We run dry-goods warehouses with our own trucks, and our own fitters repair them. Night shifts are hard to staff, so we want a driverless pallet stacker: a self-driving fork truck that fetches, carries and stacks pallets.

1. 300 trucks a year, at a cost of about €22,000 each with battery. Tooling for the whole truck may cost €40,000.
2. Lift 1,000 kg, centred 600 mm along the forks, from the floor to 1,600 mm within 16 s.
3. Pallets are 1,200 × 1,000 mm, entered from the 1,000 mm side. They have no boards along the floor. The entries are 100 mm high and clear from 100 to 350 mm either side of the middle.
4. With forks down it passes doors 2,100 mm high and gates 1,000 mm wide. Empty, it turns within a radius of 1,450 mm.
5. Empty mass at most 800 kg, for our goods lifts.
6. Speed 1.0 m/s laden and 1.2 m/s empty, with laden ramps of 3%. Floors are dry, dusty concrete with dips up to 8 mm under a 1 m straightedge.
7. Five hours on a charge at 20 full lifts an hour. Our chargers are 24 V.
8. It finds its way without wires or marks in the floor, and works among people to ISO 3691-4.
9. If power fails, one person can lower the load without standing near it, and free the truck to be rolled away.
10. Our fitters change battery, load-bearing wheels and drive on site with hand tools, a jack and stands.
11. It carries our standard 14-inch touch monitor (VESA 100) on one side, within the truck's width.
12. The maker is a steel fabricator with a small machine shop. None of its machines takes a welded truck frame.

# The design

**Getting legs and forks into 100 mm**

The load sets the layout. With the forks ahead of all its wheels, the truck must balance 1,000 kg at about 700 mm. If its own centre sits 550 mm behind the front wheels, that takes some 1,270 kg, and the goods lift allows 800. So legs must reach under the load. Legs astride a 1,000 mm pallet don't pass a 1,000 mm gate. They have to enter the pallet with the forks.

I therefore make each fork a channel that drops over its leg. From the floor up: a skid from 20 to 40 mm, a 40 mm plate leg to 80, a gap of 2, and the fork's 8 mm top to 90. That leaves 10 mm under the pallet deck. The forks are 170 mm wide and 600 across, so they fill 130 to 300 mm either side of the middle. The load rollers sit 750 mm from the fork face, 150 beyond the load's centre, so the load can't tip the truck forward.

Pallets are never picked up dead centre, so I allow 100 mm of offset. One fork then takes 315/430 of the load, 7.2 kN. At 600 mm the bare channel (about 14,500 mm³) would see 298 MPa, too close to the 355 of S355. Two 10 mm bars welded inside the flanges raise it to about 28,700 mm³ and 151 MPa. The leg narrows to 120 mm to clear them by 7 a side.

A leg carries at most 7.4 kN at its rollers: half of the load's 8.5 kN there, 2.3 from the offset, and about 0.85 of truck. Over 790 mm and 120 × 40²/6 that is about 180 MPa, half of yield. Every pallet loads the welds at the roots of fork and leg, so their fatigue life has to be worked out before release. Each leg has two 85 mm polyurethane rollers on a rocker, 3.7 kN apiece against a rating of 600 kg. 

**Reaching 1,600 and still passing a door**

The carriage's upper rollers sit 460 mm above the forks. A fixed mast would need 1,600 + 460 + 38 = 2,098 mm before any tie or end stop, under a 2,100 door. It would also permanently shade a navigation laser mounted below that height. So the mast has two stages: one cylinder lifts the inner mast by 755 mm, and two leaf chains over sheaves double this to 1,510.

The rod pushes 2 × (1,000 + 113) × 9.81 plus 76 kg of inner mast, 22.6 kN. On a 45 mm bore that is 142 bar before friction, with the relief valve at 180. A pump of 5.2 l/min gives 109 mm/s at the forks, or 13.9 s. An electric screw could do this too, but a cylinder holds its load on a check valve and comes down by hand without power. Each chain carries 5.5 kN and breaks at 31.

The load hangs 648 mm from the chains. With rollers 410 mm apart, each takes 9.81 × 648/410/2 = 7.8 kN; I allow 8.5 to cover the carriage's own weight, against 32 static. A rail of 100 × 40 × 12 channel sees 3.5 kN·m over 46,200 mm³, 75 MPa. Small side rollers take the offset load: 9.81 × 100/410 = 2.4 kN of their 11.

**One wheel that must always grip**

Two driven wheels in the body would drag the fixed load rollers sideways in every turn. One steered wheel turning ±90° lets the truck pivot about the roller line. The bumper's corner then sweeps 1,303 mm. The wheel is 200 × 70 mm. A 250 mm wheel would reach 468 mm from the fork face, through the skirt at 454.

A wheel fixed level with its two castors would hang over an 8 mm dip, so it floats ±10 mm on springs. Two springs of 33 N/mm, compressed 58 mm, give 3.8 kN, and the drive's own weight makes about 4.4 kN on the tyre.

- **Traction:** rolling at 2% and a 3% ramp take 1,690 × 9.81 × 0.05 = 830 N. The motor, through 30:1, gives 100 N·m, or 1,000 N, and 2,500 at peak. Laden speed needs 2,865 rpm, just above the rated 2,800; 1.2 m/s empty relies on a weakened field.
- **Steering:** turning the wheel on the spot takes about 0.7 × 5,060 N × 70/√8 mm = 88 N·m with the float fully compressed. The servo gives 150 through its reducer and a 4:1 gear pair. The slewing ring carries the gearbox.

The traction motor doesn't turn with the wheel, so its cables follow only the float. Braking pulls at floor level, far below the 25 mm float plate, and bushes only as long as the plate is thick would jam. Each of the two posts runs in a 240 mm sleeve with PTFE-lined bushes 210 apart. The lower bush sees 2.4 kN, or 2.3 MPa.

**A frame that is never machined**

Nothing can be bored after welding, so every precise seat is in a piece that fits a machine. The posts stand in a 20 mm drive base, bored in one set-up and screwed to the welded floor over picked shims. The mast rollers sit on turned stubs, dowelled on over shims of 0 to 3 mm that leave 0.4 mm of side play.

At 300 a year and this tooling budget, steel is laser- or plasma-cut, bent and welded. S355 goes where load runs, and S235 into panels and brackets. The side panels are both skin and frame. The nose cover is over 850 mm high; an injection tool for it alone could take the whole budget, so covers are vacuum-formed ABS on simple raised tools.

**Seeing, stopping and wiring**

A navigation laser stands on a post, 1,887 mm high at its top. A safety scanner looks through a slot in the skirt, and a contact bumper wraps the nose. Two-channel encoders tell the safety controller speed, steering angle and fork height. It cuts the drives through two contactors in series.

The battery is lithium, 24 V and 135 Ah: 3.24 kWh, or 648 W over five hours. I expect about 550: 220 for lifting, 200 for driving, and the rest for controls. The fork cable runs over a pulley beside a sheave, with a spring to take up chain wear, to a box on the carriage. The tip sensors' cables run on through steel tubes inside the forks. The pressure hose stays low, because the cylinder's body never moves.

**Building and mending it**

The frame is welded and painted first, then the rollers and castors go on. The drive is built on its base at the bench, slid in through the nose 30 mm high, lowered and screwed from below. The carriage goes into the inner mast, and both drop in from above. Chains, power pack, electrics, side trims, battery and the other covers follow.

For repair, bumper, nose cover and skirt come off, and the battery slides out level. The drive leaves the same way once the scanner is off. A load roller needs circlip pliers, a hexagon key and the jack, with the forks up. Only oil holds them there, so two hardwood blocks, 100 × 100 mm and 300 high, must come with each truck; the model still lacks them. The fitters' instructions have the forks lowered onto these first, one standing on each leg between rollers and mast.

**Check against the brief**

- Cost: not costed; truck and tooling must be worked out against €22,000 and €40,000 before release. Formed covers, cut and bent steel, side panels that also carry load, and shims instead of frame machining serve it.
- 1,000 kg to 1,600 mm in 16 s: met, 13.9 s.
- Pallet entry: met on a level floor, with 10 mm above and at least 30 mm beside each fork. Where the pallet stands in an 8 mm dip, only 2 mm of that height is left, so this is to be tested; if the forks touch, legs and forks must be set lower, over thinner skids. At 600 across, the forks don't suit 800 mm wide pallets.
- Door, gate and turn: met empty, at 1,887 of 2,100, 894 of 1,000 and 1,303 of 1,450 mm. A 1,000 mm pallet fills the gate: must loads pass it? The scanner's field, 100 mm wider a side than the truck, needs a narrow, slow setting there.
- Mass: met, about 690 of 800 kg.
- Ramp: met, 830 N of 1,000. A 3% crest takes about 7 of the 20 mm under the lowered carriage.
- Speeds: to be tested, as both use the motor above its rated speed.
- Dips: met by the ±10 mm float. The full brake force of 2.4 kN needs a grip of 0.55, and 0.64 at the bottom of the float, so braking on dusty floor is to be tested, and the scanner's fields must fit the stopping distance.
- Five hours: to be tested. Please check that your 24 V chargers suit lithium iron phosphate and the socket's pilot contacts.
- Finding its way: to be tested. With forks above about 380 mm the mast hides part of the laser's view.
- ISO 3691-4: missed, and the rest is to be tested. No scanner covers the flanks or the fork side, so I limit the truck to 0.3 m/s forks first or in sharper turns. That costs time at every pallet. Even so slow, 1,690 kg can crush someone, so before release safety scanners must watch these sides too. The model doesn't have them yet; their cost, and places where a carried pallet doesn't block their view, have to be worked out. At full height it would tip sideways at an estimated 8°, so it must pass a tilt test before release.
- Power failure: one person can lower the load, as a knob brings it down at about 40 mm/s. Whoever pulls it stands only about 0.5 m from the load, behind the mast; if that is too near for you, it needs a remote pull. Rolling away is missed, since a lever frees the brake only while it is held. The wheel also keeps its last steering angle; a latch for the lever and hand steering must be added. To reach knob or lever, the nose cover must come off first.
- Repair on site: met for battery and wheels, though even a battery change means removing bumper, cover and skirt. The drive weighs about 70 kg, so bringing it out on a jack is to be tested.
- Monitor: to be checked against yours. Its surround ends 3 mm inside the bumper's face, but I assumed a monitor 32 mm deep and a window of 293 × 203 mm; a 16:9 screen would be 310 mm wide.

design.py (build123d, millimetres) builds the pieces and their assembly, and ends with product, the parts list, where each made piece names the folder of its shop programs. Part 1 of 5:

FILE: design.py
"""Driverless pallet stacker for 1,000 kg. x = 0 is the fork face, the nose lies toward +x, z = 0 is the floor."""

import functools
import math

from build123d import *


PX, NX, PY, NY, UP, DOWN = (1, 0, 0), (-1, 0, 0), (0, 1, 0), (0, -1, 0), (0, 0, 1), (0, 0, -1)
SIDES = (-1, 1)  # near, far
CUT = Mode.SUBTRACT
LEAD_IN, BUSH_OVERSIZE = 0.5, 0.04  # wrapped bushes are larger than their H7 bores
CLEAR = {3: 3.4, 4: 4.5, 5: 5.5, 6: 6.6, 8: 9, 10: 11, 12: 13.5, 16: 16.3, 20: 21, 22: 22.3}  # holes that threads pass through
BEARINGS = {"6204": (20, 47, 14), "6205": (25, 52, 15)}
CIRCLIP = {16: (1, 15.2, 1.1, 3.7), 25: (1.2, 23.9, 1.3, 4.4), 40: (1.75, 37.5, 1.85, 6)}  # DIN 471: thickness, groove, its width, lug
BORE_CLIP, CLINCH_HOLE = (2, 55, 2.15, 6.7), 6.4  # DIN 472 52 x 2; an M5 clinch nut
PITCH = {3: 0.5, 4: 0.7, 5: 0.8, 6: 1, 8: 1.25, 10: 1.5, 12: 1.75, 20: 2.5}

# Forks, for open pallets of 1,200 x 1,000 with a 100 mm entry; at 600 across they are not for the 800 wide Euro pallet
LIFT, LIFT_NOW, FORK_LOW = 1510, 10, 90
FORK_L, FORK_W, FORK_H, FORK_T, FORK_R, FORK_Y = 1150, 170, 60, 8, 15, 215  # S355 of this thickness takes no tighter bend
FORK_TOP = FORK_LOW + LIFT_NOW
FORK_ROOT, FORK_GAP = 32, 1  # it reaches so far into the heel plate's arch, and has an 8 mm fillet weld on both faces
FORK_BAR_X, FORK_BAR_T, FORK_BAR_TAPER, FORK_BAR_END = -560, 10, 150, 10
TIP_L, TIP_T, TIP_RISE, TIP_WINDOW = 158, 6, 8, (32, 16)
TIP_RELIEF = 8  # between the bends and the flat top of the tip
FORK_SLOT_X, FORK_SLOT_W, FORK_SLOT_BOW = (-831, -643), 86, 8
TIP_SCREWS = [(-1008, -15), (-1008, 15), (-980, 0)]
TIP_BRACKET_X, TIP_BRACKET_W, TIP_BRACKET_T = (-1136, -968), 50, 8
TIP_SENSOR_X, TIP_SENSOR_H, TIP_SENSOR_SCREWS = (-1138, -1090), 20, [(-1124, -12), (-1102, 12)]
CONDUIT_D, CONDUIT_WALL, CONDUIT_X, CONDUIT_ANGLE = 6, 0.75, (-900, 30), 28  # in the outer bend of each fork

# Legs and load rollers
LEG_W, LEG_Z, LEG_T, LEG_X, FOOT_X = 130, 40, 40, -875, (55, 230)
LEG_WAIST = 120  # between the fork's bars
BASE_TOP = LEG_Z + LEG_T
BOGIE_X, BOGIE_Z, BOGIE_SLOT, BOGIE_SWING = -750, 60, (200, 89), 4
ROLLER_D, ROLLER_W, ROLLER_HUB, ROLLER_STEP = 85, 64, 72, 98
ROCKER_T, ROCKER_L, PIN_D, AXLE_D, AXLE_SEAT, AXLE_TAP = 10, 220, 16, 20, 4.5, 14  # an axle slips into a seat in each rocker, and is screwed there
ROLLER_SHIM, ROLLER_FLOAT = 1, 1  # the end float takes up the wheel's tolerance, so that nothing preloads its bearings
ROCKER_GAP = ROLLER_W + 2 * ROLLER_SHIM + ROLLER_FLOAT
PIN_FACE, PIN_SPAN, PIN_FLOAT = 28, 127, 0.5  # the spot faces for the circlips, their distance, and the pin's end float
ROCKER_BORE, AXLE_SPOTS = PIN_D + 2, [(s * ROLLER_STEP / 2, ROLLER_D / 2 - BOGIE_Z) for s in SIDES]
SKID_X, SKID_W, SKID_H, SKID_RAMP = (-871, -587), 20, 20, 60

# Mast
RAIL_D, RAIL_W, RAIL_T, RAIL_GAP = 100, 40, 12, 6
CARRIAGE_Y, OUTER_X, INNER_X, MAST_TOP = 255, 110, 107, 1705
INNER_Y = CARRIAGE_Y + RAIL_GAP + RAIL_W
OUTER_Y = INNER_Y + RAIL_GAP + RAIL_W
INNER_Z, TOP_TIE_T = (100, 1700), 20
LOW_TIE_X, LOW_TIE_Z, LOW_TIE_T = 146, (140, 200), 10
MAST_ROLLER_Z, CARRIAGE_ROLLER_Z = (155, 855), (150, 560)
MAST_ROLLER, SIDE_ROLLER = (40, 75.3, 20), (8, 24, 15)  # bore, outside, width: 0.7 of play between the flanges
ROLLER_SEAT_L, SIDE_PIN_L = 21, 36  # the main roller's inner ring and the side roller's pin
STUB_FLANGE, STUB_FLANGE_T, STUB_L, STUB_SLOT, STUB_FLOOR, STUB_PIN_HOLE = 72, 6, 31, 15.2, 7.5, 7.98
STUB_DOWEL, STUB_DOWEL_AT = (8, 16), (16, 23)  # two, one over the other beside the side rollers' track, are pressed into each flange and carry the roller's load
STUB_DOWEL_HOLES = (8.03, 8.15)  # in rail and cheek: the lower one is reamed and locates, the upper one is drilled and takes up the error in their distance
STUB_SCREW_AT, SHIM_T, SIDE_PLAY = (25, 12), 1.5, 0.4  # each shim is picked from 0 to 3 thick to give this play, which takes up 3 of error in a weldment's width
SIDE_ROLLER_Z = RAIL_GAP + RAIL_W - RAIL_T - SHIM_T - SIDE_PLAY - SIDE_ROLLER[1] / 2
LIFTING_HOLE, LIFTING_AT = 28, (116, 1665)
GUARD_X, GUARD_Y, GUARD_Z, GUARD_T, GUARD_R, GUARD_NOTCH = (18, 125), 160, 1482, 2, 14, (34, 116)
GUARD_SCREWS = [(x, s * 178) for s in SIDES for x in (78, 112)]

# Cylinder, crosshead and chains
RAM_X, RAM_BORE, RAM_ROD, RAM_TUBE, RAM_TOP, RAM_PISTON_Z, RAM_FOOT, RAM_PORT_Z, RAM_LEAK_Z = 92, 45, 35, 55, 1520, 670, 20, 108, 1450
CROSSHEAD, CROSSHEAD_SCREW_Y, ROD_SPIGOT = (60, 90, 115), 28, (25, 20)
SHEAVE_Z, SHAFT_D, CHAIN_Y, CHAIN_R, CHAIN_H, SHEAVE_D = 1646, 25, 62, 44, 12, 92
PULLEY_Y, PULLEY_W, PULLEY_HUB_Y, PULLEY_D, CARRIAGE_CABLE = 100, 16, 79, 102, 5.5  # the cable bends at 8 diameters; the top tie, 3 over the rim, keeps it in its groove
PULLEY_END = PULLEY_Y + PULLEY_W / 2 + 0.3
TENSIONER_AT, TENSIONER_Z, TENSIONER_W, TENSIONER_H, TENSIONER_GROMMET = (RAM_X + CHAIN_R, PULLEY_Y), 1420, 44, 42, (22, 10)
TENSIONER_SCREWS = [(PULLEY_Y + s * 13, TENSIONER_Z + 30) for s in SIDES]
CABLE_SPRING, CABLE_SEAT = (2, 32, 115, 150), (36, 8, 6)  # wire, outside, fitted, free: 21 N, and 57 N when the chains have worn 60 longer; the seat's outside, thickness and spigot
SPRING_GUIDE, CABLE_SEAT_TAP = (27, 8, 50), 14  # outside, bore and height of the seat's stem, and the depth of the gland's hole
ANCHOR_Z, ANCHOR_T, ANCHOR_X, ANCHOR_W, ANCHOR_STUD, ANCHOR_HEAD, ANCHOR_RISE = 1030, 25, (RAM_X, 215), 160, 85, 30, 25
ANCHOR_SCREWS = [(198, -50), (198, 50)]
CLAMP_W, CLAMP_BACK, CLAMP_SCREW_Y = 90, 20, 37
CROSSBAR_Z = ANCHOR_Z + ANCHOR_T
CROSSHEAD_Z = INNER_Z[1] - CROSSHEAD[2]
HOSE_AT, HOSE_D, HOSE_GROMMET = (215, -150), 12.5, (40, 32)  # the hose's ends pass through the grommets
HOSE_THREAD, HOSE_STUD_L, HOSE_GRIP, HOSE_NUT, HOSE_END = (13.16, 1.337), 12, 10, (19, 18), (20, 53)  # G1/4 with a 60 degree cone, ISO 8434-6

# Carriage and pallet flap
HEEL_T, HEEL_Y, HEEL_Z, HEEL_SHOULDER = 40, 317, (30, 265), 231
BACK_T, BACK_R, BACK_TOP, BACK_LIP, CHEEK_T, CHEEK_HOLE = 8, 12, 520, 47, 12, (33, 422)
CHEEK_WINDOW, CHEEK_WINDOW_Z, CHEEK_WINDOW_R = 10, (146, 178), 8  # the cheek is welded to the heel plate above and below it
BEAM_Z, WIRE_AT = 335, (54, 128)
FLAP_AT, FLAP_LEAN, FLAP_SWING, FLAP_W, FLAP_L, FLAP_T = (-6, 450), 10, 4.3, 460, 349, 2
HINGE_Y, HINGE_W, HINGE_T, HINGE_LEAVES, HINGE_SCREW_Y, HINGE_SCREW_Z = 170, 60, 3, (58, 40), 18, (38, -26)
FLAP_ROD_D, FLAP_ROD_Y, FLAP_ROD_Z, FLAP_ROD_X, FLAP_SPRING = 6, 200, 130, (-70, 53), (1.2, 15, 55, 80)  # spring: wire, outside, fitted, free
PALLET_SWITCH, PALLET_SWITCH_Z, PALLET_SCREWS = (29, 50, 34), 207, (-18, 18)
FLAP_STOP_Y, FLAP_STOP_Z, FLAP_STOP_W = 110, 112, 20  # steel, right behind the edge where the pallet pushes
ROD_WASHER = (6.4, 17, 3)  # DIN 7349
JUNCTION, JUNCTION_Z, JUNCTION_SCREW_Y = (26, 250, 44), 455, 133

# Body
BODY_Y, BODY_X, BODY_Z, SHEET, NOSE_X, SKIRT_R, SKIRT_TOP = 405, 75, 45, 4, 458, 50, 330
SKIRT_Y, SKIRT_GAP, SKIRT_STRIP, SKIRT_SCREW_Y, SKIRT_SCREW_Z = 350, 0.5, (6, 28), 338, (92, 225, 305)  # the skirt is screwed to two strips, and comes off for battery and drive
SKIRT_STRIP_Y = BODY_Y - SKIRT_R - SKIRT_STRIP[1] / 2
INSIDE_Y = BODY_Y - SHEET
WALL_X, BULKHEAD_T = OUTER_X + RAIL_D / 2, 6
BAY_X = WALL_X + BULKHEAD_T
FLOOR_Z, FLOOR_T, WELL_R = 140, 15, 118
FLOOR_TOP = FLOOR_Z + FLOOR_T
HEAD_TOP, HEAD_X, HEAD_Z, HEAD_STEP_X, EAR_Y, EAR_R, EAR_FLOOR = 1695, 368, 1600, 187, 305, 16, 1626
EAR_FRONT = [(421, 1607), (458, 1607, 3), (459, 1628), (469, 1645, 25), (461, 1673), (461, HEAD_TOP)]
EAR_ROOT, EAR_HOLE, EAR_HOLES = (267, 1520), 5, [(443, 1615), (449, 1622)]
PANEL_EDGE, PANEL_BOW = [(379, SKIRT_TOP), (351, 1136, 16), (272.5, 1180, 20), (266, 1258)], 8.8  # the side panel's edge along the trim
BUMPER_X, BUMPER_Z, BUMPER_OUT, BUMPER_R, BUMPER_RAIL_T, BUMPER_RAIL_H = 76, 61, 42, 16, 3, 28
TAB_X, TAB_Z, TAB_W, TAB_FRONT_Y = (88, 259), 85, 24, (-280, 280)
STOP_AT, TOP_STOP_AT, RESET_AT, PLUG_AT, SONAR_AT, JACK_AT = (218, 1236), (290, -272), (250, 1201), (231, 948), (240, 616), (213, 112)
TURN_LAMP_AT, TURN_LAMP_SCREW = (221, 1611), 44.5
SPOT_AT, SPOT_RISE, SPOT_TILT, SPOT_LEAD_X, PLUG_D = (290, -350), 27, 15, 262, 25
CORNER_SENSOR, CORNER_SENSOR_AT, CORNER_SCREW_Y = (16, 46, 40), (307, 182), 15
SCANNER_AT, SCANNER_W, SCANNER_Z, SCANNER_HEAD_Z = (436, -185), 80, (92, 187), 135  # it hangs head down beside the wheel, behind the bumper's whole stroke
SCAN_Z, SCAN_SLOT_Y, SCAN_SLOT_H = 120, (-330, 100), 20  # through this slot it sees all that lies ahead of the bumper
SCANNER_BACK, SCANNER_SCREW_Y, SCANNER_SCREW_Z, SCANNER_FOOT_Y, SCANNER_FOOT_X = SCANNER_AT[0] - SCANNER_W / 2, 28, 177, (-275, -235), (418, 436)
SCANNER_FEET = [(x, sum(SCANNER_FOOT_Y) / 2) for x in SCANNER_FOOT_X]
LIDAR_AT, LIDAR_Z, LIDAR_W, LIDAR_SEAT_T, LIDAR_POST = (330, 345), 1815, 104, 6, (60, 3)  # on the far ear: it looks over the mast up to a fork height of 380
LIDAR_SCREWS, AERIAL_AT = [(a * 44, b * 44) for a in SIDES for b in SIDES], (215, 190)
CAMERA_Z, CAMERA_SCREW_Y, KEY_AT, PENDANT_AT = 1622, 35, (130, 1640), (210, 1640)
CHARGE_AT, CHARGE_HOLE, CHARGE_SCREW_Z = (305, 850), 46, 36
ISOLATOR_AT, ISOLATOR_HOLE, ISOLATOR_SCREWS = (300, 960), 56, [(a * 28, b * 28) for a in SIDES for b in SIDES]  # in the far side panel
BUMPER_LEAD_X = 300

# Covers. An outline row: x, z, corner radius at the rim, then for the edge that follows its rounding, draft and bow
COVER_T, WIDE_COVER_T, COVER_DEEP, NOSE_R, NOSE_AT, NOSE_Z = 3, 5, 40, 9300, (451, 361), (331, 1185)
TRIM = [(380, 290, 10, 6, 3, 0), (451, 290, 10, 32, 3, 10.8), (414.5, 1186, 12, 6, 3, 0), (267.5, 1258, 9, 6, 3, 0), (274, 1181, 20, 6, 3, 0), (352.5, 1137, 16, 6, 3, -9.7)]
DECK_CHEEK = [(269, 1259, 9, 6, 3, 0), (409, 1190.5, 9, 6, 3, 0), (383, 1272, 12, 10, 35, 0), (324, 1299, 8, 10, 35, 0), (324, 1549, 9, 6, 3, 0), (269, 1518, 9, 6, 3, 0)]
NOSE_SECTION = [(364, -5), (326, -5, 30), (304, 0, 30), (0, 7, 6000)]  # half of it: y, rise, radius
DECK_X, DECK_Y, DECK_Z, DECK_DRAFT, DECK_R = 269, 364.5, (1187, 1598), 3, 14
DECK_FRONT, DECK_LEAN, DECK_FLARE, GLUE_LINE = (397, 1228), 4.7, 22, 0.1
COVER_BRACKET_Z, COVER_SCREW_Y, COVER_BLOCK_U, COVER_BLOCK = (450, 760, 1060), 345, -46, 20
BLOCK_Y = BODY_Y - COVER_DEEP - 1
BRACKET_T, COVER_BRACKET_H, DECK_BRACKET_H, BRACKET_FOOT, DECK_BRACKET_S, DECK_SCREW_Y = 3, 56, 40, 16, (100, 315), 320
VENT_D, VENT_Y, VENT_Z = 8, range(-200, 201, 40), (420, 450, 1090, 1120)  # air comes in low, and leaves here and under the ears
SCREEN_AT, SCREEN, SCREEN_R, SCREEN_T, SCREEN_DEEP, SCREEN_NOTCH, SCREEN_WINDOW = (263, 1421), (360, 260), 16, 6, 33, 23, (293, 203, 14)  # its face lies inside the bumper's
SCREEN_SCREWS = [(a * 168, b * 116) for a in SIDES for b in SIDES]
SCREEN_MOUNT = [(x, z) for x in (-78, -38) for z in (-80, 80)]
VESA = [(a * 50, b * 50) for a in SIDES for b in SIDES]  # VESA 100
SCREEN_LEADS = [(-60, 12), (-60, -12)]  # video and touch, supply

# Drive, steering and float
WHEELBASE = 1093
DRIVE_X = BOGIE_X + WHEELBASE
WHEEL_D, WHEEL_W, WHEEL_RIM, WHEEL_BOLT_R = 200, 70, 166, 38
SPUR_RATIO, BEVEL_RATIO, LAY_Y, SPUR_Z = 3.75, 8, 52, (208, 218)
GEAR_Z, GEAR_W, GEAR_HUB, GEAR_BORE, MODULE, RING_TEETH, PINION_TEETH, BACKLASH = 234, 20, 130, 60, 2, 100, 25, 0.12
PINION_W, PINION_BORE, PINION_KEY = 22, 16, 5
PINION_X = -MODULE * (RING_TEETH + PINION_TEETH) / 2
SLEW_Z, SLEW, SLEW_IN_R, SLEW_OUT_R = 256, (90, 210, 25), 56, 93.5
PLATE_Z, PLATE_T, MOTOR_SPIGOT, MOTOR_BOLT_R, SERVO_NECK, SERVO_BOLT_R = 278, 25, 130, 82.5, 38, 35  # motor flange FF165
SLEW_SEAT, SLEW_SEAT_DEEP, SLEW_SEAT_GATE = SLEW[1] + 0.04, 5, 20  # H7; a gate joins it to the servo's bore, where the wall would be too thin
PLATE_EYES, SERVO_SCREW_DEEP = [(a * 60, b * 110) for a in SIDES for b in SIDES], 17  # M10, for the lifting eyes of the drive unit
PLATE_TOP = PLATE_Z + PLATE_T
STEER, STEER_STOPS, STOP_PIN_D, STOP_PIN_L, DOG_R = 90, [(25, -115), (25, 115)], 20, 86, 118  # the dog meets a stop 2 degrees past the range
FLOAT, POST_Y, POST_D, POST_FOOT, POST_SPIGOT, POST_THREAD, POST_WASHER = 10, 160, 35, 50, 25, 20, (37, 3)
DRIVE_BASE_T, DRIVE_BASE_R, DRIVE_BASE_X, DRIVE_BASE_Y, BASE_SHIM = 20, 165, (-74, 42), 197, 1  # each shim is picked to fill its gap, so that the welded floor doesn't bend the base
BASE_SCREWS = [(x, s * (POST_Y + y)) for s in SIDES for x, y in ((28, -22), (28, 22), (-58, 0))]
DRIVE_BASE_Z = FLOOR_TOP + BASE_SHIM
POST_SEAT_Z = DRIVE_BASE_Z + DRIVE_BASE_T - 1
POST_Z, POST_COLLAR_Z, POST_NECK_Z, BUFFER_T = (131, 540), POST_SEAT_Z + 10, 470, 8  # the preload nut starts while the spring is still free
SLEEVE_L, SLEEVE_D, SLEEVE_BORE, SLEEVE_FLANGE, SLEEVE_SCREW_R, BUSH_L = 240, 50, 39, (78, 12), 33, 30  # both posts guide, each in two bushes 210 apart
SLEEVE_Z = tuple(POST_COLLAR_Z + BUFFER_T + FLOAT + z for z in (0, SLEEVE_L))
PLATE_BORES = [(MOTOR_SPIGOT, (0, 0)), (SERVO_NECK, (PINION_X, 0))] + [(SLEEVE_D, (0, s * POST_Y)) for s in SIDES]
FLOAT_SPRING = (9, 70, 162, 220)  # wire, outside, fitted, free: 33 N/mm and 1.9 kN each, which puts 4.4 kN on the wheel
SPRING_Z = PLATE_TOP + SLEEVE_FLANGE[1]
CAP_Z, CAP_T = SLEEVE_Z[1] + FLOAT + BUFFER_T, 8
CAP_TOP = SPRING_Z + FLOAT_SPRING[2] + CAP_T
CASTOR_AT, CASTOR_D, CASTOR_W, CASTOR_TRAIL, CASTOR_NOW = (348, 283), 100, 50, 35, -69
CASTOR_PLATE, CASTOR_SCREWS = (135, 110), [(a * 52.5, b * 40) for a in SIDES for b in SIDES]  # the usual castor plate, with holes at 105 x 80

# Power pack, battery and electrics
PUMP_AT, SHELF_Z, SHELF_T, MOUNT_H = (275, -272), 520, 8, 20
PUMP_MOUNTS = [(a * 80, b * 42) for a in SIDES for b in SIDES]
PUMP_Z = SHELF_Z + SHELF_T + MOUNT_H
BATTERY_X, BATTERY_Y, BATTERY_H, FENCE_H, FENCE_X = (170, 420), (203, 323), 650, 40, (180, 410)
BATTERY_TOP = FLOOR_TOP + BATTERY_H
BATTERY_SCREW_Y, BATTERY_SCREW_X, BATTERY_SCREW_RISE, BATTERY_FOOT_X, BATTERY_FOOT_T = (228, 298), 208, 32, 436, 6
BATTERY_PLUG, BATTERY_PLUG_IN = (56, 26, 80), 30
ENCODER_SCREWS = [(70, 92), (110, 92)]
LIMIT_AT = [(160, 175), (160, 920)]
GROMMET, GROMMETS, GLAND_AT = (25, 19), [(WIRE_AT[1], RAM_PORT_Z), (-100, 1000)], (PULLEY_Y, 1000)
RISER_GROMMET, RISER_AT = (30, 24), (289, -370)
FLOOR_HOLES = [(195, WIRE_AT[1]), (BUMPER_LEAD_X, -372)]
PANEL_X, PANEL_Y, PANEL_Z, PANEL_T, STANDOFF_L = WALL_X + SHEET + 15, 280, (1105, 1640), 6, 15
PANEL_SCREWS = [(s * 245, z) for s in SIDES for z in (1120, 1400, 1625)]
BOARD, BOARD_R, BOARD_AT, BOARD_T, BOARD_RISE = (180, 110), 3, (-110, 1335), 1.6, 10
BOARD_SCREWS = [(a * 84, b * 49) for a in SIDES for b in SIDES] + [(0, 0)]
BOARD_PLUGS = [(x, 44) for x in range(-66, 45, 22)] + [(x, -44) for x in range(-66, 67, 22)]
POWER_UNITS = {  # on the bulkhead: y, z, width, height, depth, power studs, plugs
    "Traction controller": (-95, 725, 170, 130, 60, 5, 5),
    "Pump controller": (-100, 890, 140, 110, 50, 4, 5),
    "Steering drive": (100, 680, 130, 80, 40, 5, 5),
    "Contactor": (55, 800, 60, 70, 70, 2, 1),
    "Main fuse": (62, 925, 120, 60, 30, 4, 0),
    "Steering fuse": (70, 590, 70, 30, 25, 2, 0),
    "Battery socket": (258, 945, 70, 100, 60, 2, 1),
    "Plus bar": (62, 865, 120, 36, 20, 4, 0),
    "Minus bar": (0, 985, 144, 36, 20, 6, 0),
}
MORE_CONTACTORS = [(145, 800), (167, 995)]  # the second of the drives' pair, and the charging socket's
CONTROL_UNITS = {  # on the electrical plate
    "Navigation computer": (-120, 1530, 190, 150, 60, 0, 6),
    "Safety controller": (125, 1540, 190, 100, 70, 0, 21),
    "Network switch": (125, 1370, 150, 80, 35, 0, 7),
    "DC converter": (-160, 1180, 120, 80, 35, 0, 5),
    "Fuse block": (10, 1180, 110, 60, 35, 0, 8),
    "Speaker": (170, 1210, 100, 100, 50, 0, 1),
}
UNITS = POWER_UNITS | CONTROL_UNITS
UNIT_FOOT, UNIT_EAR, TERMINAL_H, PLUG_ROW = 4, 12, 12, 7
STUD_H, STUD_COLLAR = 18, 4  # an M8 stud takes one lug, its washer and its nut


# ---------------------------------------------------------------- features that many pieces share


def on(point, way=UP, x=None):
    return Plane(origin=point, x_dir=x, z_dir=way).location


def across(x):
    """A plate drawn in (y, z), from x toward the nose."""
    return on((x, 0, 0), PX, PY)


def lengthwise(y):
    """A plate drawn in (x, z), from y toward the near side."""
    return on((0, y, 0), NY, PX)


def flank(side, spot, y=BODY_Y):
    """A place on a side panel, with z pointing out."""
    return on((spot[0], side * y, spot[1]), (0, side, 0), (-side, 0, 0))


def polar(radius, count, start=0):
    return [(radius * math.cos(a), radius * math.sin(a)) for a in (math.radians(start + 360 * k / count) for k in range(count))]


def shifted(spots, by):
    return [(u + by[0], v + by[1]) for u, v in spots]


def mirrored(points):
    """Both halves of an outline, from the one at positive u."""
    return points + [(-p[0], *p[1:]) for p in reversed(points) if p[0]]


def block(xs, ys, zs, mode=Mode.ADD):
    with Locations((sum(xs) / 2, sum(ys) / 2, sum(zs) / 2)):
        Box(*(abs(b - a) for a, b in (xs, ys, zs)), mode=mode)


def rod(d, start, way, length, mode=Mode.ADD):
    with Locations(on(start, way)):
        Cylinder(d / 2, length, align=(Align.CENTER, Align.CENTER, Align.MIN), mode=mode)


def holes(d, spots):
    with Locations(*spots):
        Circle(d / 2, mode=CUT)


def sunk_hole(d, top, way, depth):
    """For an ISO 10642 screw whose head lies at top and looks toward way."""
    with Locations(on(top, way)):
        CounterSinkHole(CLEAR[d] / 2, 1.12 * d + 0.1, depth, 90)


def lead_in_bore(d, top, way, depth):
    """A bore with a lead-in at its mouth, which looks toward way."""
    with Locations(on(top, way)):
        CounterSinkHole(d / 2, d / 2 + LEAD_IN, depth, 90)


def pocket(d, top, way, depth):
    """A shallow seat with a flat floor and a lead-in."""
    with Locations(on(top, way)):
        Cylinder(d / 2, depth, align=(Align.CENTER, Align.CENTER, Align.MAX), mode=CUT)
        Cone(d / 2, d / 2 + LEAD_IN, LEAD_IN, align=(Align.CENTER, Align.CENTER, Align.MAX), mode=CUT)


def outline(points, bows=None):
    """A face through (u, v) or (u, v, corner radius); an edge with a bow is an arc that stands out so far to its right."""
    spots, edges = [Vector(*p[:2]) for p in points], []
    for a, b, bow in zip(spots, spots[1:] + spots[:1], bows or [0] * len(spots)):
        edges.append(Edge.make_three_point_arc(a, (a + b) / 2 + (b - a).cross(Vector(UP)).normalized() * bow, b) if bow else Edge.make_line(a, b))
    face = Face(Wire(edges))
    for spot, point in zip(spots, points):
        if len(point) > 2 and point[2]:
            face = face.fillet_2d(point[2], [face.vertices().sort_by_distance(spot)[0]])
    return face if face.normal_at().Z > 0 else -face


def left_of(a, b):
    return Vector(UP).cross(Vector(*b[:2]) - Vector(*a[:2])).normalized()


def strip(points, t, radius=0):
    """The section of bent sheet: points run along one face, the sheet lies to their left; radius is inside the bends."""
    normals = [left_of(a, b) for a, b in zip(points, points[1:])]
    right, left = [], []
    for p, m, n in zip(points, normals[:1] + normals, normals + normals[-1:]):
        r, turn = p[2] if len(p) > 2 else radius, m.cross(n).Z
        q = Vector(*p[:2]) + (m + n) * (t / (1 + m.dot(n)))
        right.append((*p[:2], 0 if abs(turn) < 1e-9 else r + t * (turn > 0)))
        left.append((q.X, q.Y, 0 if abs(turn) < 1e-9 else r + t * (turn < 0)))
    return outline(right + left[::-1])


def turned(points, mode=Mode.ADD):
    """Revolves a half section of (radius, z) about z."""
    revolve(Plane.XZ * outline(points), Axis.Z, mode=mode)


def tray_rim(rows, deep, depth, wall=0):
    """The outline of a formed tray, deep in all, at this depth under its face and this far inside its skin."""
    insets = []
    for *_, r, draft, _ in rows:
        a = math.radians(draft)
        on_round = depth < r - (r - wall) * math.sin(a)
        insets.append((deep - r) * math.tan(a) + r / math.cos(a) - math.sqrt(max((r - wall) ** 2 - (r - depth) ** 2, 0)) if on_round else (deep - depth) * math.tan(a) + wall / math.cos(a))
    points = []
    for k, row in enumerate(rows):
        m, n = left_of(rows[k - 1], row), left_of(row, rows[(k + 1) % len(rows)])
        turn, p, q = m.cross(n).Z, insets[k - 1], insets[k]
        points.append((row[0] + (p * n.Y - q * m.Y) / turn, row[1] + (q * m.X - p * n.X) / turn, row[2] - math.copysign(1, turn) * (p if rows[k - 1][3:5] < row[3:5] else q)))
    return outline(points, [row[5] for row in rows])


def tray(rows, deep, wall=0, past=6):
    """A formed tray as a solid: its rim on z = 0, its face at z = deep, its sides running on past the rim."""
    start, bands = wall, []
    for r, draft in sorted({row[3:5] for row in rows}):  # a band of depth for each rounding, so that the lofts don't bulge
        first, last = math.acos(min((r - start) / (r - wall), 1)), math.radians(90 - draft)
        if last > first + 0.05:
            bands.append([r - (r - wall) * math.cos(first + (last - first) * k / 5) for k in range(6)])
            start = bands[-1][-1]
    bands.append([start, deep + past])
    lofts = [Solid.make_loft([(Pos(0, 0, deep - d) * tray_rim(rows, deep, d, wall)).outer_wire() for d in band]) for band in bands]
    return lofts[0].fuse(*lofts[1:], glue=True)


def gear(teeth):
    """Involute teeth of 20 degrees; the first lies on +x."""
    pitch = MODULE * teeth / 2
    base, root, tip = pitch * math.cos(math.radians(20)), pitch - 1.25 * MODULE, pitch + MODULE
    involute = lambda r: math.tan(a := math.acos(min(base / r, 1))) - a
    half = lambda r: (math.pi * MODULE / 2 - BACKLASH) / (2 * pitch) + involute(pitch) - involute(r)
    spot = lambda r, a: Vector(r * math.cos(a), r * math.sin(a))
    low, edges, step = max(base, root), [], 2 * math.pi / teeth
    for k in range(teeth):
        a = k * step
        for s in SIDES:
            edges.append(Edge.make_three_point_arc(*(spot(r, a + s * half(r)) for r in (low, (low + tip) / 2, tip))))
            if low > root:
                edges.append(Edge.make_line(spot(root, a + s * half(low)), spot(low, a + s * half(low))))
        edges.append(Edge.make_three_point_arc(spot(tip, a - half(tip)), spot(tip, a), spot(tip, a + half(tip))))
        edges.append(Edge.make_three_point_arc(spot(root, a + half(low)), spot(root, a + step / 2), spot(root, a + step - half(low))))
    return Face(Wire(edges))


def nose_at(z):
    """A frame on the nose's curve at this height: x points out of it."""
    return Pos(NOSE_AT[0] - NOSE_R, 0, NOSE_AT[1]) * Rot(0, -math.degrees(math.asin((z - NOSE_AT[1]) / NOSE_R)), 0) * Pos(NOSE_R, 0, 0)


def deck_at(up):
    """A frame on the deck's slanted front, so far above its flare."""
    return Pos(DECK_FRONT[0], 0, DECK_FRONT[1]) * Rot(0, -DECK_LEAN, 0) * Pos(0, 0, up)


def flap_back(z, swing=0):
    """The x of the flap's back at this height."""
    a = math.radians(FLAP_LEAN - swing)
    return FLAP_AT[0] - (FLAP_AT[1] - z) * math.tan(a) - HINGE_T / math.cos(a)


def unit_screws(name):
    """Where the screws of an electrical unit lie, about its middle."""
    _, _, w, h, *_ = UNITS[name]
    return [(s * (w + UNIT_EAR) / 2, v) for s in SIDES for v in ((10 - h / 2, h / 2 - 10) if h >= 100 else (0,))]


def unit_terminals(name):
    """Its power studs, then its plugs, about its middle."""
    _, _, w, h, _, studs, plugs = UNITS[name]
    row = lambda count, v: [(w * ((k + 0.5) / count - 0.5), v) for k in range(count)]
    if plugs > PLUG_ROW:
        rows = math.ceil(plugs / PLUG_ROW)
        return [spot for k in range(rows) for spot in row(math.ceil(plugs / rows), h * (0.5 - (k + 0.5) / rows))][:plugs]
    return row(studs, -h / 4 if plugs else 0) + row(plugs, h / 4 if studs else -h / 4)


def stub_screws(centre=(0, 0)):
    return shifted([(a * STUB_SCREW_AT[0], b * STUB_SCREW_AT[1]) for a in SIDES for b in SIDES], centre)


def stub_dowels(centre=(0, 0), nose=1):
    """They lie on the side toward the nose."""
    return shifted([(nose * STUB_DOWEL_AT[0], s * STUB_DOWEL_AT[1]) for s in SIDES], centre)


def sleeve_screws():
    """About the steering axis."""
    return [spot for s in SIDES for spot in shifted(polar(SLEEVE_SCREW_R, 6), (0, s * POST_Y))]


def unit_spots(name):
    return [UNITS[name][:2], *MORE_CONTACTORS * (name == "Contactor")]


# ---------------------------------------------------------------- chassis


def make_leg():
    """Drawn for the far side about its mid-plane; the near one is the same plate turned over."""
    inner, outer, step, waist = FORK_Y - LEG_W / 2, FORK_Y + LEG_W / 2, (LEG_W - LEG_WAIST) / 2, SKID_X[1] + 15
    with BuildPart() as leg:
        with BuildSketch(Plane.XY.offset(-LEG_T / 2)):
            add(outline([(LEG_X, inner, 15), (SKID_X[1], inner), (waist, inner + step), (HEEL_T, inner + step), (FOOT_X[0], inner), (FOOT_X[1], inner), (FOOT_X[1], INSIDE_Y), (BODY_X + 5, INSIDE_Y),
                         (FOOT_X[0], OUTER_Y + 8), (FOOT_X[0], outer - step, 8), (waist, outer - step), (SKID_X[1], outer), (LEG_X, outer, 15)]))
            with Locations((BOGIE_X, FORK_Y)):
                RectangleRounded(*BOGIE_SLOT, 4, mode=CUT)
        extrude(amount=LEG_T)
        for s in SIDES:
            rod(PIN_FACE, (BOGIE_X, FORK_Y + s * PIN_SPAN / 2, 0), (0, s, 0), LEG_W - PIN_SPAN, CUT)
        lead_in_bore(PIN_D, (BOGIE_X, FORK_Y + PIN_SPAN / 2, 0), PY, LEG_W)
    return leg.part


def make_skid():
    ramp = SKID_H * math.tan(math.radians(SKID_RAMP))
    with BuildPart() as skid:
        with BuildSketch(Plane.XZ):
            add(outline([(SKID_X[0], SKID_H / 2), (SKID_X[0] + ramp, -SKID_H / 2), (SKID_X[1], -SKID_H / 2), (SKID_X[1], SKID_H / 2)]))
        extrude(amount=SKID_W / 2, both=True)
    return skid.part


def make_cylinder_seat():
    with BuildPart() as plate:
        with BuildSketch():
            with Locations((sum(FOOT_X) / 2, 0)):
                Rectangle(FOOT_X[1] - FOOT_X[0], 2 * FORK_Y - LEG_W)
        extrude(amount=LEG_T)
        lead_in_bore(RAM_FOOT + 0.25, (RAM_X, 0, LEG_T), UP, LEG_T)
        for spot in ENCODER_SCREWS:
            rod(5, (*spot, LEG_T), DOWN, 14, CUT)
    return plate.part


def channel(length):
    """A mast rail, standing on z = 0: its back lies on y = 0 and its flanges point to +y."""
    with BuildSketch() as section:
        Rectangle(RAIL_D, RAIL_W, align=(Align.CENTER, Align.MIN))
        with Locations((0, RAIL_T)):
            Rectangle(RAIL_D - 2 * RAIL_T, RAIL_W, align=(Align.CENTER, Align.MIN), mode=CUT)
    extrude(section.sketch, amount=length)


def make_outer_rail():
    with BuildPart() as rail:
        channel(MAST_TOP - BASE_TOP)
        rod(25, (0, 0, LIFTING_AT[1] - BASE_TOP), PY, RAIL_T, CUT)
    return rail.part


def make_lifting_tie():
    with BuildPart() as tie:
        with BuildSketch():
            Rectangle(WALL_X - BODY_X - 5, INSIDE_Y - OUTER_Y)
        extrude(amount=LOW_TIE_T)
    return tie.part


def make_bulkhead():
    slot_y, slot_z = ANCHOR_W / 2 + 1, ANCHOR_Z - 1
    with BuildPart() as wall:
        with BuildSketch():
            add(outline(mirrored([(0, BASE_TOP), (INSIDE_Y, BASE_TOP), (INSIDE_Y, CROSSBAR_Z), (slot_y, CROSSBAR_Z), (slot_y, slot_z), (0, slot_z)])))
            holes(GROMMET[0], GROMMETS)
            holes(HOSE_GROMMET[0], [(HOSE_AT[1], RAM_PORT_Z)])
            holes(16, [GLAND_AT])
            holes(12, LIMIT_AT)
            holes(5, [spot for name in POWER_UNITS for at in unit_spots(name) for spot in shifted(unit_screws(name), at)])
            holes(6, [(y, BATTERY_TOP + BATTERY_SCREW_RISE) for y in BATTERY_SCREW_Y])
        extrude(amount=BULKHEAD_T)
    return wall.part


def make_crossbar():
    with BuildPart() as bar:
        block((WALL_X, ANCHOR_X[1]), (-INSIDE_Y, INSIDE_Y), (0, ANCHOR_T))
        for spot in ANCHOR_SCREWS:
            rod(CLEAR[10], (*spot, 0), UP, ANCHOR_T, CUT)
    return bar.part


def make_back_wall():
    with BuildPart() as wall:
        with BuildSketch():
            add(outline(mirrored([(INSIDE_Y, CROSSBAR_Z + ANCHOR_T), (INSIDE_Y, HEAD_TOP - SHEET)])))
            holes(4, PANEL_SCREWS)
            holes(5, TENSIONER_SCREWS)
        extrude(amount=SHEET)
    return wall.part


def make_floor_plate():
    front, r = NOSE_X - SHEET, SKIRT_R - SHEET
    x, y = SCANNER_BACK - SHEET, SCANNER_AT[1] - SCANNER_W / 2 - SHEET  # the notch for the obstacle laser
    near = [(BAY_X, -INSIDE_Y), (front, -INSIDE_Y, r), (front, y), (x, y, 4), (x, -WELL_R), (DRIVE_X, -WELL_R)]
    far = [(DRIVE_X, WELL_R), (front, WELL_R), (front, INSIDE_Y, r), (BAY_X, INSIDE_Y)]
    with BuildPart() as plate:
        with BuildSketch():
            add(outline(near + far, [0] * (len(near) - 1) + [-WELL_R] + [0] * len(far)))
            with Locations(*[(front, s * SKIRT_STRIP_Y) for s in SIDES]):
                Rectangle(2 * SKIRT_STRIP[0], SKIRT_STRIP[1], mode=CUT)
            holes(GROMMET[0], FLOOR_HOLES)
            holes(HOSE_GROMMET[0], [HOSE_AT])
            holes(6, SCANNER_FEET)
            holes(8, [(BATTERY_FOOT_X, v) for v in BATTERY_SCREW_Y])
            holes(POST_WASHER[0] + 2, [(DRIVE_X, s * POST_Y) for s in SIDES])  # the posts' washers drop in here and place the drive
            holes(CLEAR[10], shifted(BASE_SCREWS, (DRIVE_X, 0)))
        extrude(amount=FLOOR_T)
        for s in SIDES:
            for spot in shifted(CASTOR_SCREWS, (CASTOR_AT[0], s * CASTOR_AT[1])):
                rod(10, (*spot, 0), UP, FLOOR_T, CUT)
    return plate.part


def side_panel(side):
    """The side of the body; it is rolled round the nose's corner below, and the head's ear is bent over from it. Its outer face lies on y = 0."""
    bend, ear_x = HEAD_TOP - SHEET - EAR_R, HEAD_STEP_X + 3
    corner = NOSE_X - SKIRT_R - 5
    low = [(BODY_X, BODY_Z), (corner, BODY_Z), (corner, SKIRT_TOP), *PANEL_EDGE]
    top = [(EAR_FRONT[-1][0], bend), (ear_x, bend), (ear_x, bend - 4), (HEAD_STEP_X, bend - 4), (HEAD_STEP_X, MAST_TOP), (BODY_X, MAST_TOP)]  # a relief beside the bend
    points = low + [EAR_ROOT] + EAR_FRONT[:-1] + top
    with BuildPart() as panel:
        with BuildSketch(Plane.XZ):
            add(outline(points, [0, 0, 0, PANEL_BOW] + [0] * len(points)))
            holes(LIFTING_HOLE, [LIFTING_AT])
            holes(23, [JACK_AT])
            holes(PLUG_D, [PLUG_AT])
            holes(CLEAR[22], [STOP_AT])
            holes(CLEAR[16], [RESET_AT, SONAR_AT])
            holes(EAR_HOLE, EAR_HOLES[:1])
            holes(2.5, EAR_HOLES[1:])
            holes(8, [TURN_LAMP_AT])
            holes(3, shifted([(0, -TURN_LAMP_SCREW), (0, TURN_LAMP_SCREW)], TURN_LAMP_AT))
            holes(4, [(x, TAB_Z) for x in TAB_X])
            if side < 0:
                holes(CLEAR[5], shifted(SCREEN_MOUNT, SCREEN_AT))
                holes(16, shifted(SCREEN_LEADS, SCREEN_AT))
                holes(8, [(BUMPER_LEAD_X, BUMPER_Z)])
            else:
                holes(CHARGE_HOLE, [CHARGE_AT])
                holes(4, shifted([(0, -CHARGE_SCREW_Z), (0, CHARGE_SCREW_Z)], CHARGE_AT))
                holes(ISOLATOR_HOLE, [ISOLATOR_AT])
                holes(4, shifted(ISOLATOR_SCREWS, ISOLATOR_AT))
        extrude(amount=SHEET, dir=PY)
        extrude(Plane.XY.offset(BODY_Z) * strip([(corner, 0), (NOSE_X, 0), (NOSE_X, BODY_Y - SKIRT_Y)], SHEET, SKIRT_R - SHEET), amount=SKIRT_TOP - BODY_Z, dir=UP)
        extrude(Plane.YZ.offset(ear_x) * strip([(BODY_Y - EAR_Y, HEAD_TOP), (0, HEAD_TOP), (0, bend - 1)], SHEET, EAR_R), amount=EAR_FRONT[-1][0] - ear_x, dir=PX)
        if side < 0:
            rod(CLEAR[8], (SPOT_AT[0], BODY_Y + SPOT_AT[1], HEAD_TOP), DOWN, SHEET, CUT)
            rod(8, (SPOT_LEAD_X, BODY_Y + SPOT_AT[1], HEAD_TOP), DOWN, SHEET, CUT)
        else:
            rod(GROMMET[0], (LIDAR_AT[0], BODY_Y - LIDAR_AT[1], HEAD_TOP), DOWN, SHEET, CUT)
            mirror(about=Plane.XZ, mode=Mode.REPLACE)
    return panel.part


def make_near_side_panel():
    return side_panel(-1)


def make_far_side_panel():
    return side_panel(1)


def make_skirt():
    half = SKIRT_Y - SKIRT_GAP
    with BuildPart() as skirt:
        with BuildSketch():
            add(outline(mirrored([(half, BODY_Z), (half, SKIRT_TOP)])))
            with Locations((SCANNER_AT[1], sum(SCANNER_Z) / 2)):
                RectangleRounded(SCANNER_W + 6, SCANNER_Z[1] - SCANNER_Z[0] + 6, 4, mode=CUT)
            with Locations((sum(SCAN_SLOT_Y) / 2, SCAN_Z)):
                RectangleRounded(SCAN_SLOT_Y[1] - SCAN_SLOT_Y[0], SCAN_SLOT_H, 4, mode=CUT)
            holes(CLEAR[6], mirrored([(SKIRT_SCREW_Y, z) for z in SKIRT_SCREW_Z]))
            holes(8, mirrored([CORNER_SENSOR_AT]))
            holes(CLEAR[4], mirrored(shifted([(s * CORNER_SCREW_Y, 0) for s in SIDES], CORNER_SENSOR_AT)))
            holes(4, [(y, TAB_Z) for y in TAB_FRONT_Y])
        extrude(amount=SHEET)
    return skirt.part


def make_skirt_strip():
    """Drawn for the far side about its mid-plane; the near one is the same strip turned round."""
    t, w = SKIRT_STRIP
    with BuildPart() as piece:
        with BuildSketch(Plane.XY.offset(-t / 2)):
            with Locations((SKIRT_STRIP_Y, (BODY_Z + SKIRT_TOP) / 2)):
                Rectangle(w, SKIRT_TOP - BODY_Z - 10)
            holes(6, [(SKIRT_SCREW_Y, z) for z in SKIRT_SCREW_Z])
        extrude(amount=t)
    return piece.part


def make_scanner_bracket():
    """An angle on the floor plate, whose upright reaches across behind the obstacle laser."""
    (a, b), back, top = SCANNER_FOOT_Y, SCANNER_BACK - SHEET, SCANNER_SCREW_Z + 20
    with BuildPart() as piece:
        extrude(Plane.XZ.offset(-a) * strip([(back, top), (back, FLOOR_TOP), (SCANNER_FOOT_X[1] + 10, FLOOR_TOP)], SHEET, SHEET), amount=b - a, dir=PY)
        block((back, SCANNER_BACK), (b, SCANNER_AT[1] + SCANNER_W / 2), (FLOOR_TOP + 3 * SHEET, top))
        for s in SIDES:
            rod(CLEAR[5], (back, SCANNER_AT[1] + s * SCANNER_SCREW_Y, SCANNER_SCREW_Z), PX, SHEET, CUT)
        for spot in SCANNER_FEET:
            rod(CLEAR[6], (*spot, FLOOR_TOP), UP, SHEET, CUT)
    return piece.part


def make_laser_post():
    d, wall = LIDAR_POST
    with BuildPart() as post:
        with BuildSketch():
            Circle(d / 2)
            Circle(d / 2 - wall, mode=CUT)
        extrude(amount=LIDAR_Z - LIDAR_SEAT_T - HEAD_TOP)
    return post.part


def make_laser_seat():
    with BuildPart() as seat:
        with BuildSketch():
            RectangleRounded(LIDAR_W, LIDAR_W, 8)
            holes(GROMMET[0], [(0, 0)])
            holes(5, LIDAR_SCREWS)
        extrude(amount=LIDAR_SEAT_T)
    return seat.part


def make_head_plate():
    """Roof and front of the head, between the ears."""
    with BuildPart() as head:
        extrude(Plane.XZ * strip([(HEAD_X, HEAD_Z), (HEAD_X, HEAD_TOP), (WALL_X, HEAD_TOP)], SHEET, EAR_R), amount=EAR_Y, both=True)
        for s in SIDES:  # the roof runs on behind the ears
            block((WALL_X, HEAD_STEP_X), (s * EAR_Y, s * INSIDE_Y), (HEAD_TOP - SHEET, HEAD_TOP))
        for d, spots in ((CLEAR[22], [TOP_STOP_AT]), (CLEAR[16], [AERIAL_AT])):
            for spot in spots:
                rod(d, (*spot, HEAD_TOP), DOWN, SHEET, CUT)
        for d, spots in ((CLEAR[16], [KEY_AT, PENDANT_AT]), (12, [(0, CAMERA_Z)]), (CLEAR[4], [(s * CAMERA_SCREW_Y, CAMERA_Z) for s in SIDES])):
            for spot in spots:
                rod(d, (HEAD_X, *spot), NX, SHEET, CUT)
    return head.part


def make_ear_wall():
    with BuildPart() as wall:
        with BuildSketch():
            add(outline([(HEAD_X - 30, EAR_FRONT[0][1]), *EAR_FRONT[1:-1], (EAR_FRONT[-1][0], HEAD_TOP - SHEET), (HEAD_X - 30, HEAD_TOP - SHEET)]))
            holes(EAR_HOLE, EAR_HOLES[:1])
        extrude(amount=SHEET)
    return wall.part

def make_ear_cap():
    """Closes an ear at the front and below; drawn about its own middle."""
    half, top, x = (INSIDE_Y - EAR_Y - SHEET) / 2, HEAD_TOP - SHEET, EAR_FRONT[1][0] - 2
    with BuildPart() as cap:
        extrude(Plane.XZ * strip([(HEAD_X - 20, EAR_FLOOR), (x, EAR_FLOOR), (x, top)], GUARD_T, GUARD_T), amount=half, both=True)
        fillet(cap.edges().filter_by(Axis.X).group_by(Axis.Z)[-1], EAR_R)
    return cap.part


def make_pump_shelf():
    x, y = PUMP_AT
    with BuildPart() as shelf:
        with BuildSketch():
            add(outline([(BAY_X, -INSIDE_Y), (x + 50, -INSIDE_Y), (x + 100, y - 62, 10), (x + 100, y + 62, 10), (x + 75, y + 70, 10), (BAY_X, y + 70)]))
            holes(122, [PUMP_AT])
            holes(CLEAR[8], shifted(PUMP_MOUNTS, PUMP_AT))
            holes(RISER_GROMMET[0], [RISER_AT])
        extrude(amount=SHELF_T)
    return shelf.part


def make_battery_fence():
    """One on each side of the battery, which slides out between them."""
    a, b = FENCE_X
    with BuildPart() as fence:
        extrude(outline([(a, 0), (b, 0), (b, FENCE_H, 20), (a, FENCE_H, 5)]), amount=BRACKET_T)
    return fence.part


def make_battery_clamp():
    with BuildPart() as clamp:
        extrude(Plane.XZ.offset(-BATTERY_Y[0]) * strip([(BAY_X, 48), (BAY_X, 0), (BATTERY_SCREW_X + 16, 0)], SHEET, SHEET), amount=BATTERY_Y[1] - BATTERY_Y[0], dir=PY)
        for y in BATTERY_SCREW_Y:
            rod(CLEAR[6], (BAY_X, y, BATTERY_SCREW_RISE), PX, SHEET, CUT)
            rod(CLEAR[6], (BATTERY_SCREW_X, y, 0), UP, SHEET, CUT)
    return clamp.part


def bracket(back, y, front, screw_y, height):
    """A stepped strip from the far side panel to a cover, about its mid-height; the near one is the same piece turned over."""
    extrude(strip([(back - BRACKET_FOOT, INSIDE_Y - BRACKET_T), (back, INSIDE_Y - BRACKET_T), (back, y), (front - BRACKET_T, y), (front - BRACKET_T, screw_y - 14)], BRACKET_T, BRACKET_T), amount=height / 2, both=True)
    rod(CLINCH_HOLE, (front, screw_y, 0), NX, BRACKET_T, CUT)


def make_cover_bracket():
    with BuildPart() as piece:
        bracket(-88, BLOCK_Y - BRACKET_T, NOSE_SECTION[0][1] - WIDE_COVER_T, COVER_SCREW_Y, COVER_BRACKET_H)
        rod(CLEAR[5] + 1, (COVER_BLOCK_U, BLOCK_Y, 0), NY, BRACKET_T, CUT)
    return piece.part


def make_deck_bracket():
    with BuildPart() as piece:
        bracket(-136, DECK_SCREW_Y + 22, -WIDE_COVER_T, DECK_SCREW_Y, DECK_BRACKET_H)
    return piece.part


def make_bumper_rail():
    low, high, top = BUMPER_Z - BUMPER_RAIL_H / 2, BUMPER_Z + BUMPER_RAIL_H / 2, TAB_Z + 11
    front, side = NOSE_X + BUMPER_RAIL_T, BODY_Y + BUMPER_RAIL_T
    tab = lambda u: outline([(u - TAB_W / 2, high), (u + TAB_W / 2, high), (u + TAB_W / 2, top, 5), (u - TAB_W / 2, top, 5)])
    with BuildPart() as rail:
        extrude(Plane.XY.offset(low) * strip([(BUMPER_X, -side), (front, -side), (front, side), (BUMPER_X, side)], BUMPER_RAIL_T, SKIRT_R), amount=BUMPER_RAIL_H, dir=UP)
        for s in SIDES:
            for x in TAB_X:
                extrude(Plane.XZ.offset(-s * BODY_Y) * tab(x), amount=BUMPER_RAIL_T, dir=(0, s, 0))
                rod(CLEAR[5], (x, s * BODY_Y, TAB_Z), (0, s, 0), BUMPER_RAIL_T, CUT)  # a size up, for the scatter of rolling
        for y in TAB_FRONT_Y:
            extrude(Plane.YZ.offset(NOSE_X) * tab(y), amount=BUMPER_RAIL_T, dir=PX)
            rod(CLEAR[5], (NOSE_X, y, TAB_Z), PX, BUMPER_RAIL_T, CUT)
        rod(8, (BUMPER_LEAD_X, -BODY_Y, BUMPER_Z), NY, BUMPER_RAIL_T, CUT)
    return rail.part


def make_electrical_plate():
    with BuildPart() as plate:
        with BuildSketch():
            add(outline(mirrored([(PANEL_Y, PANEL_Z[0], 10), (PANEL_Y, PANEL_Z[1], 10)])))
            holes(CLEAR[4], PANEL_SCREWS)
            holes(4, [spot for name in CONTROL_UNITS for spot in shifted(unit_screws(name), UNITS[name][:2])])
            holes(3, shifted(BOARD_SCREWS, BOARD_AT))
        extrude(amount=PANEL_T)
    return plate.part


def make_io_board():
    with BuildPart() as board:
        with BuildSketch():
            RectangleRounded(*BOARD, BOARD_R)
            holes(3.2, BOARD_SCREWS)
        extrude(amount=BOARD_T)
    return board.part


# ---------------------------------------------------------------- covers


def shell(rows, deep):
    """A formed tray with its wall, trimmed at the rim."""
    add(tray(rows, deep))
    add(tray(rows, deep, COVER_T, 9), mode=CUT)
    split(bisect_by=Plane.XY, keep=Keep.TOP)


def opposite(near):
    with BuildPart() as far:
        mirror(near, about=Plane.YZ)
    return far.part


@functools.cache
def make_near_trim():
    with BuildPart() as trim:
        shell(TRIM, COVER_DEEP)
        split(bisect_by=Plane.XZ.offset(-NOSE_Z[0]), keep=Keep.BOTTOM)
    return trim.part


def make_far_trim():
    return opposite(make_near_trim())


def make_trim_block():
    with BuildPart() as piece:
        block((-COVER_BLOCK / 2, COVER_BLOCK / 2), (-COVER_BLOCK / 2, COVER_BLOCK / 2), (0, BLOCK_Y + COVER_T - BODY_Y))
        turned([(0, 0), (3, 0), (3, -12), (0, -13.8)], CUT)
    return piece.part


@functools.cache
def make_near_deck_cheek():
    with BuildPart() as cheek:
        shell(DECK_CHEEK, COVER_DEEP)
    return cheek.part


def make_far_deck_cheek():
    return opposite(make_near_deck_cheek())


def nose_sweep(section, low, high):
    """A section of (y, rise) swept along the nose's curve and cut level at two heights."""
    start = nose_at(low - 20) * Location(Plane((0, 0, 0), PY, DOWN))
    revolve(start * section, Axis((NOSE_AT[0] - NOSE_R, 0, NOSE_AT[1]), NY), math.degrees((high - low + 60) / NOSE_R))
    block((0, 600), (-600, 600), (low, high), Mode.INTERSECT)


def nose_form():
    """What lies behind the nose cover, running on past its edges."""
    y, rise = NOSE_SECTION[0]
    with BuildPart() as form:
        nose_sweep(outline(mirrored([(y + 22, -80), (y + 15, rise - WIDE_COVER_T, 5), *[(u, v - WIDE_COVER_T, r) for u, v, r in NOSE_SECTION[1:]]])), NOSE_Z[0] - 15, NOSE_Z[1] + 15)
        split(bisect_by=Plane.YZ.offset(NOSE_X - 70))
    return form.part


def make_nose_cover():
    with BuildPart() as cover:
        nose_sweep(strip(mirrored(NOSE_SECTION), WIDE_COVER_T), *NOSE_Z)
        for z in COVER_BRACKET_Z:
            for s in SIDES:
                rod(CLEAR[6], (NOSE_X, s * COVER_SCREW_Y, z), NX, 70, CUT)
        for z in VENT_Z:
            for y in VENT_Y:
                rod(VENT_D, (NOSE_X + 10, y, z), NX, 70, CUT)
    return cover.part


def deck_form(wall, low, high, back):
    """The deck as a solid, so far inside its skin."""
    x, z = DECK_FRONT
    lean, flare, draft = (math.radians(a) for a in (DECK_LEAN, DECK_FLARE, DECK_DRAFT))
    knee = (x - wall * math.cos((lean + flare) / 2) / math.cos((flare - lean) / 2), z - wall * math.sin((lean + flare) / 2) / math.cos((flare - lean) / 2))
    side = [(back, low), (knee[0] + (knee[1] - low) * math.tan(flare), low), (*knee, 100 + wall), (knee[0] - (high - knee[1]) * math.tan(lean), high), (back, high)]
    width = lambda u: DECK_Y - wall / math.cos(draft) - (u - DECK_X) * math.tan(draft)
    with BuildPart() as form:
        extrude(Plane.XZ * outline(side), amount=BODY_Y, both=True)
        extrude(Plane.XY.offset(low) * outline([(back, -width(back)), (NOSE_X, -width(NOSE_X)), (NOSE_X, width(NOSE_X)), (back, width(back))]), amount=high - low, dir=UP, mode=Mode.INTERSECT)
        fillet([e for e in form.edges() if e.center().X > DECK_X + 80 and abs(e.center().Y) > EAR_Y and low + 1 < e.center().Z < high - 1], DECK_R - wall)
    return form.part


def make_top_deck():
    with BuildPart() as deck:
        add(deck_form(0, DECK_Z[0] - 10, DECK_Z[1] + 10, DECK_X))
        add(deck_form(WIDE_COVER_T, DECK_Z[0] - 20, DECK_Z[1] + 20, DECK_X - 10), mode=CUT)
        block((0, 600), (-600, 600), DECK_Z, Mode.INTERSECT)
        for up in DECK_BRACKET_S:
            for s in SIDES:
                with Locations(deck_at(up) * on((0, s * DECK_SCREW_Y, 0), PX)):
                    Cylinder(CLEAR[6] / 2, 20, mode=CUT)
    return deck.part


def screen_rows():
    u, v, n = SCREEN[0] / 2 - 1, SCREEN[1] / 2 - 2, SCREEN_NOTCH
    corner = [(u, v - n, 9), (u - n, v - n, 6), (u - n, v, 9)]
    rim = [(a * x, b * y, r) for a, b in ((1, 1), (-1, 1), (-1, -1), (1, -1)) for x, y, r in corner[:: a * b]]
    return [(*p, 6, 3, 0) for p in rim]
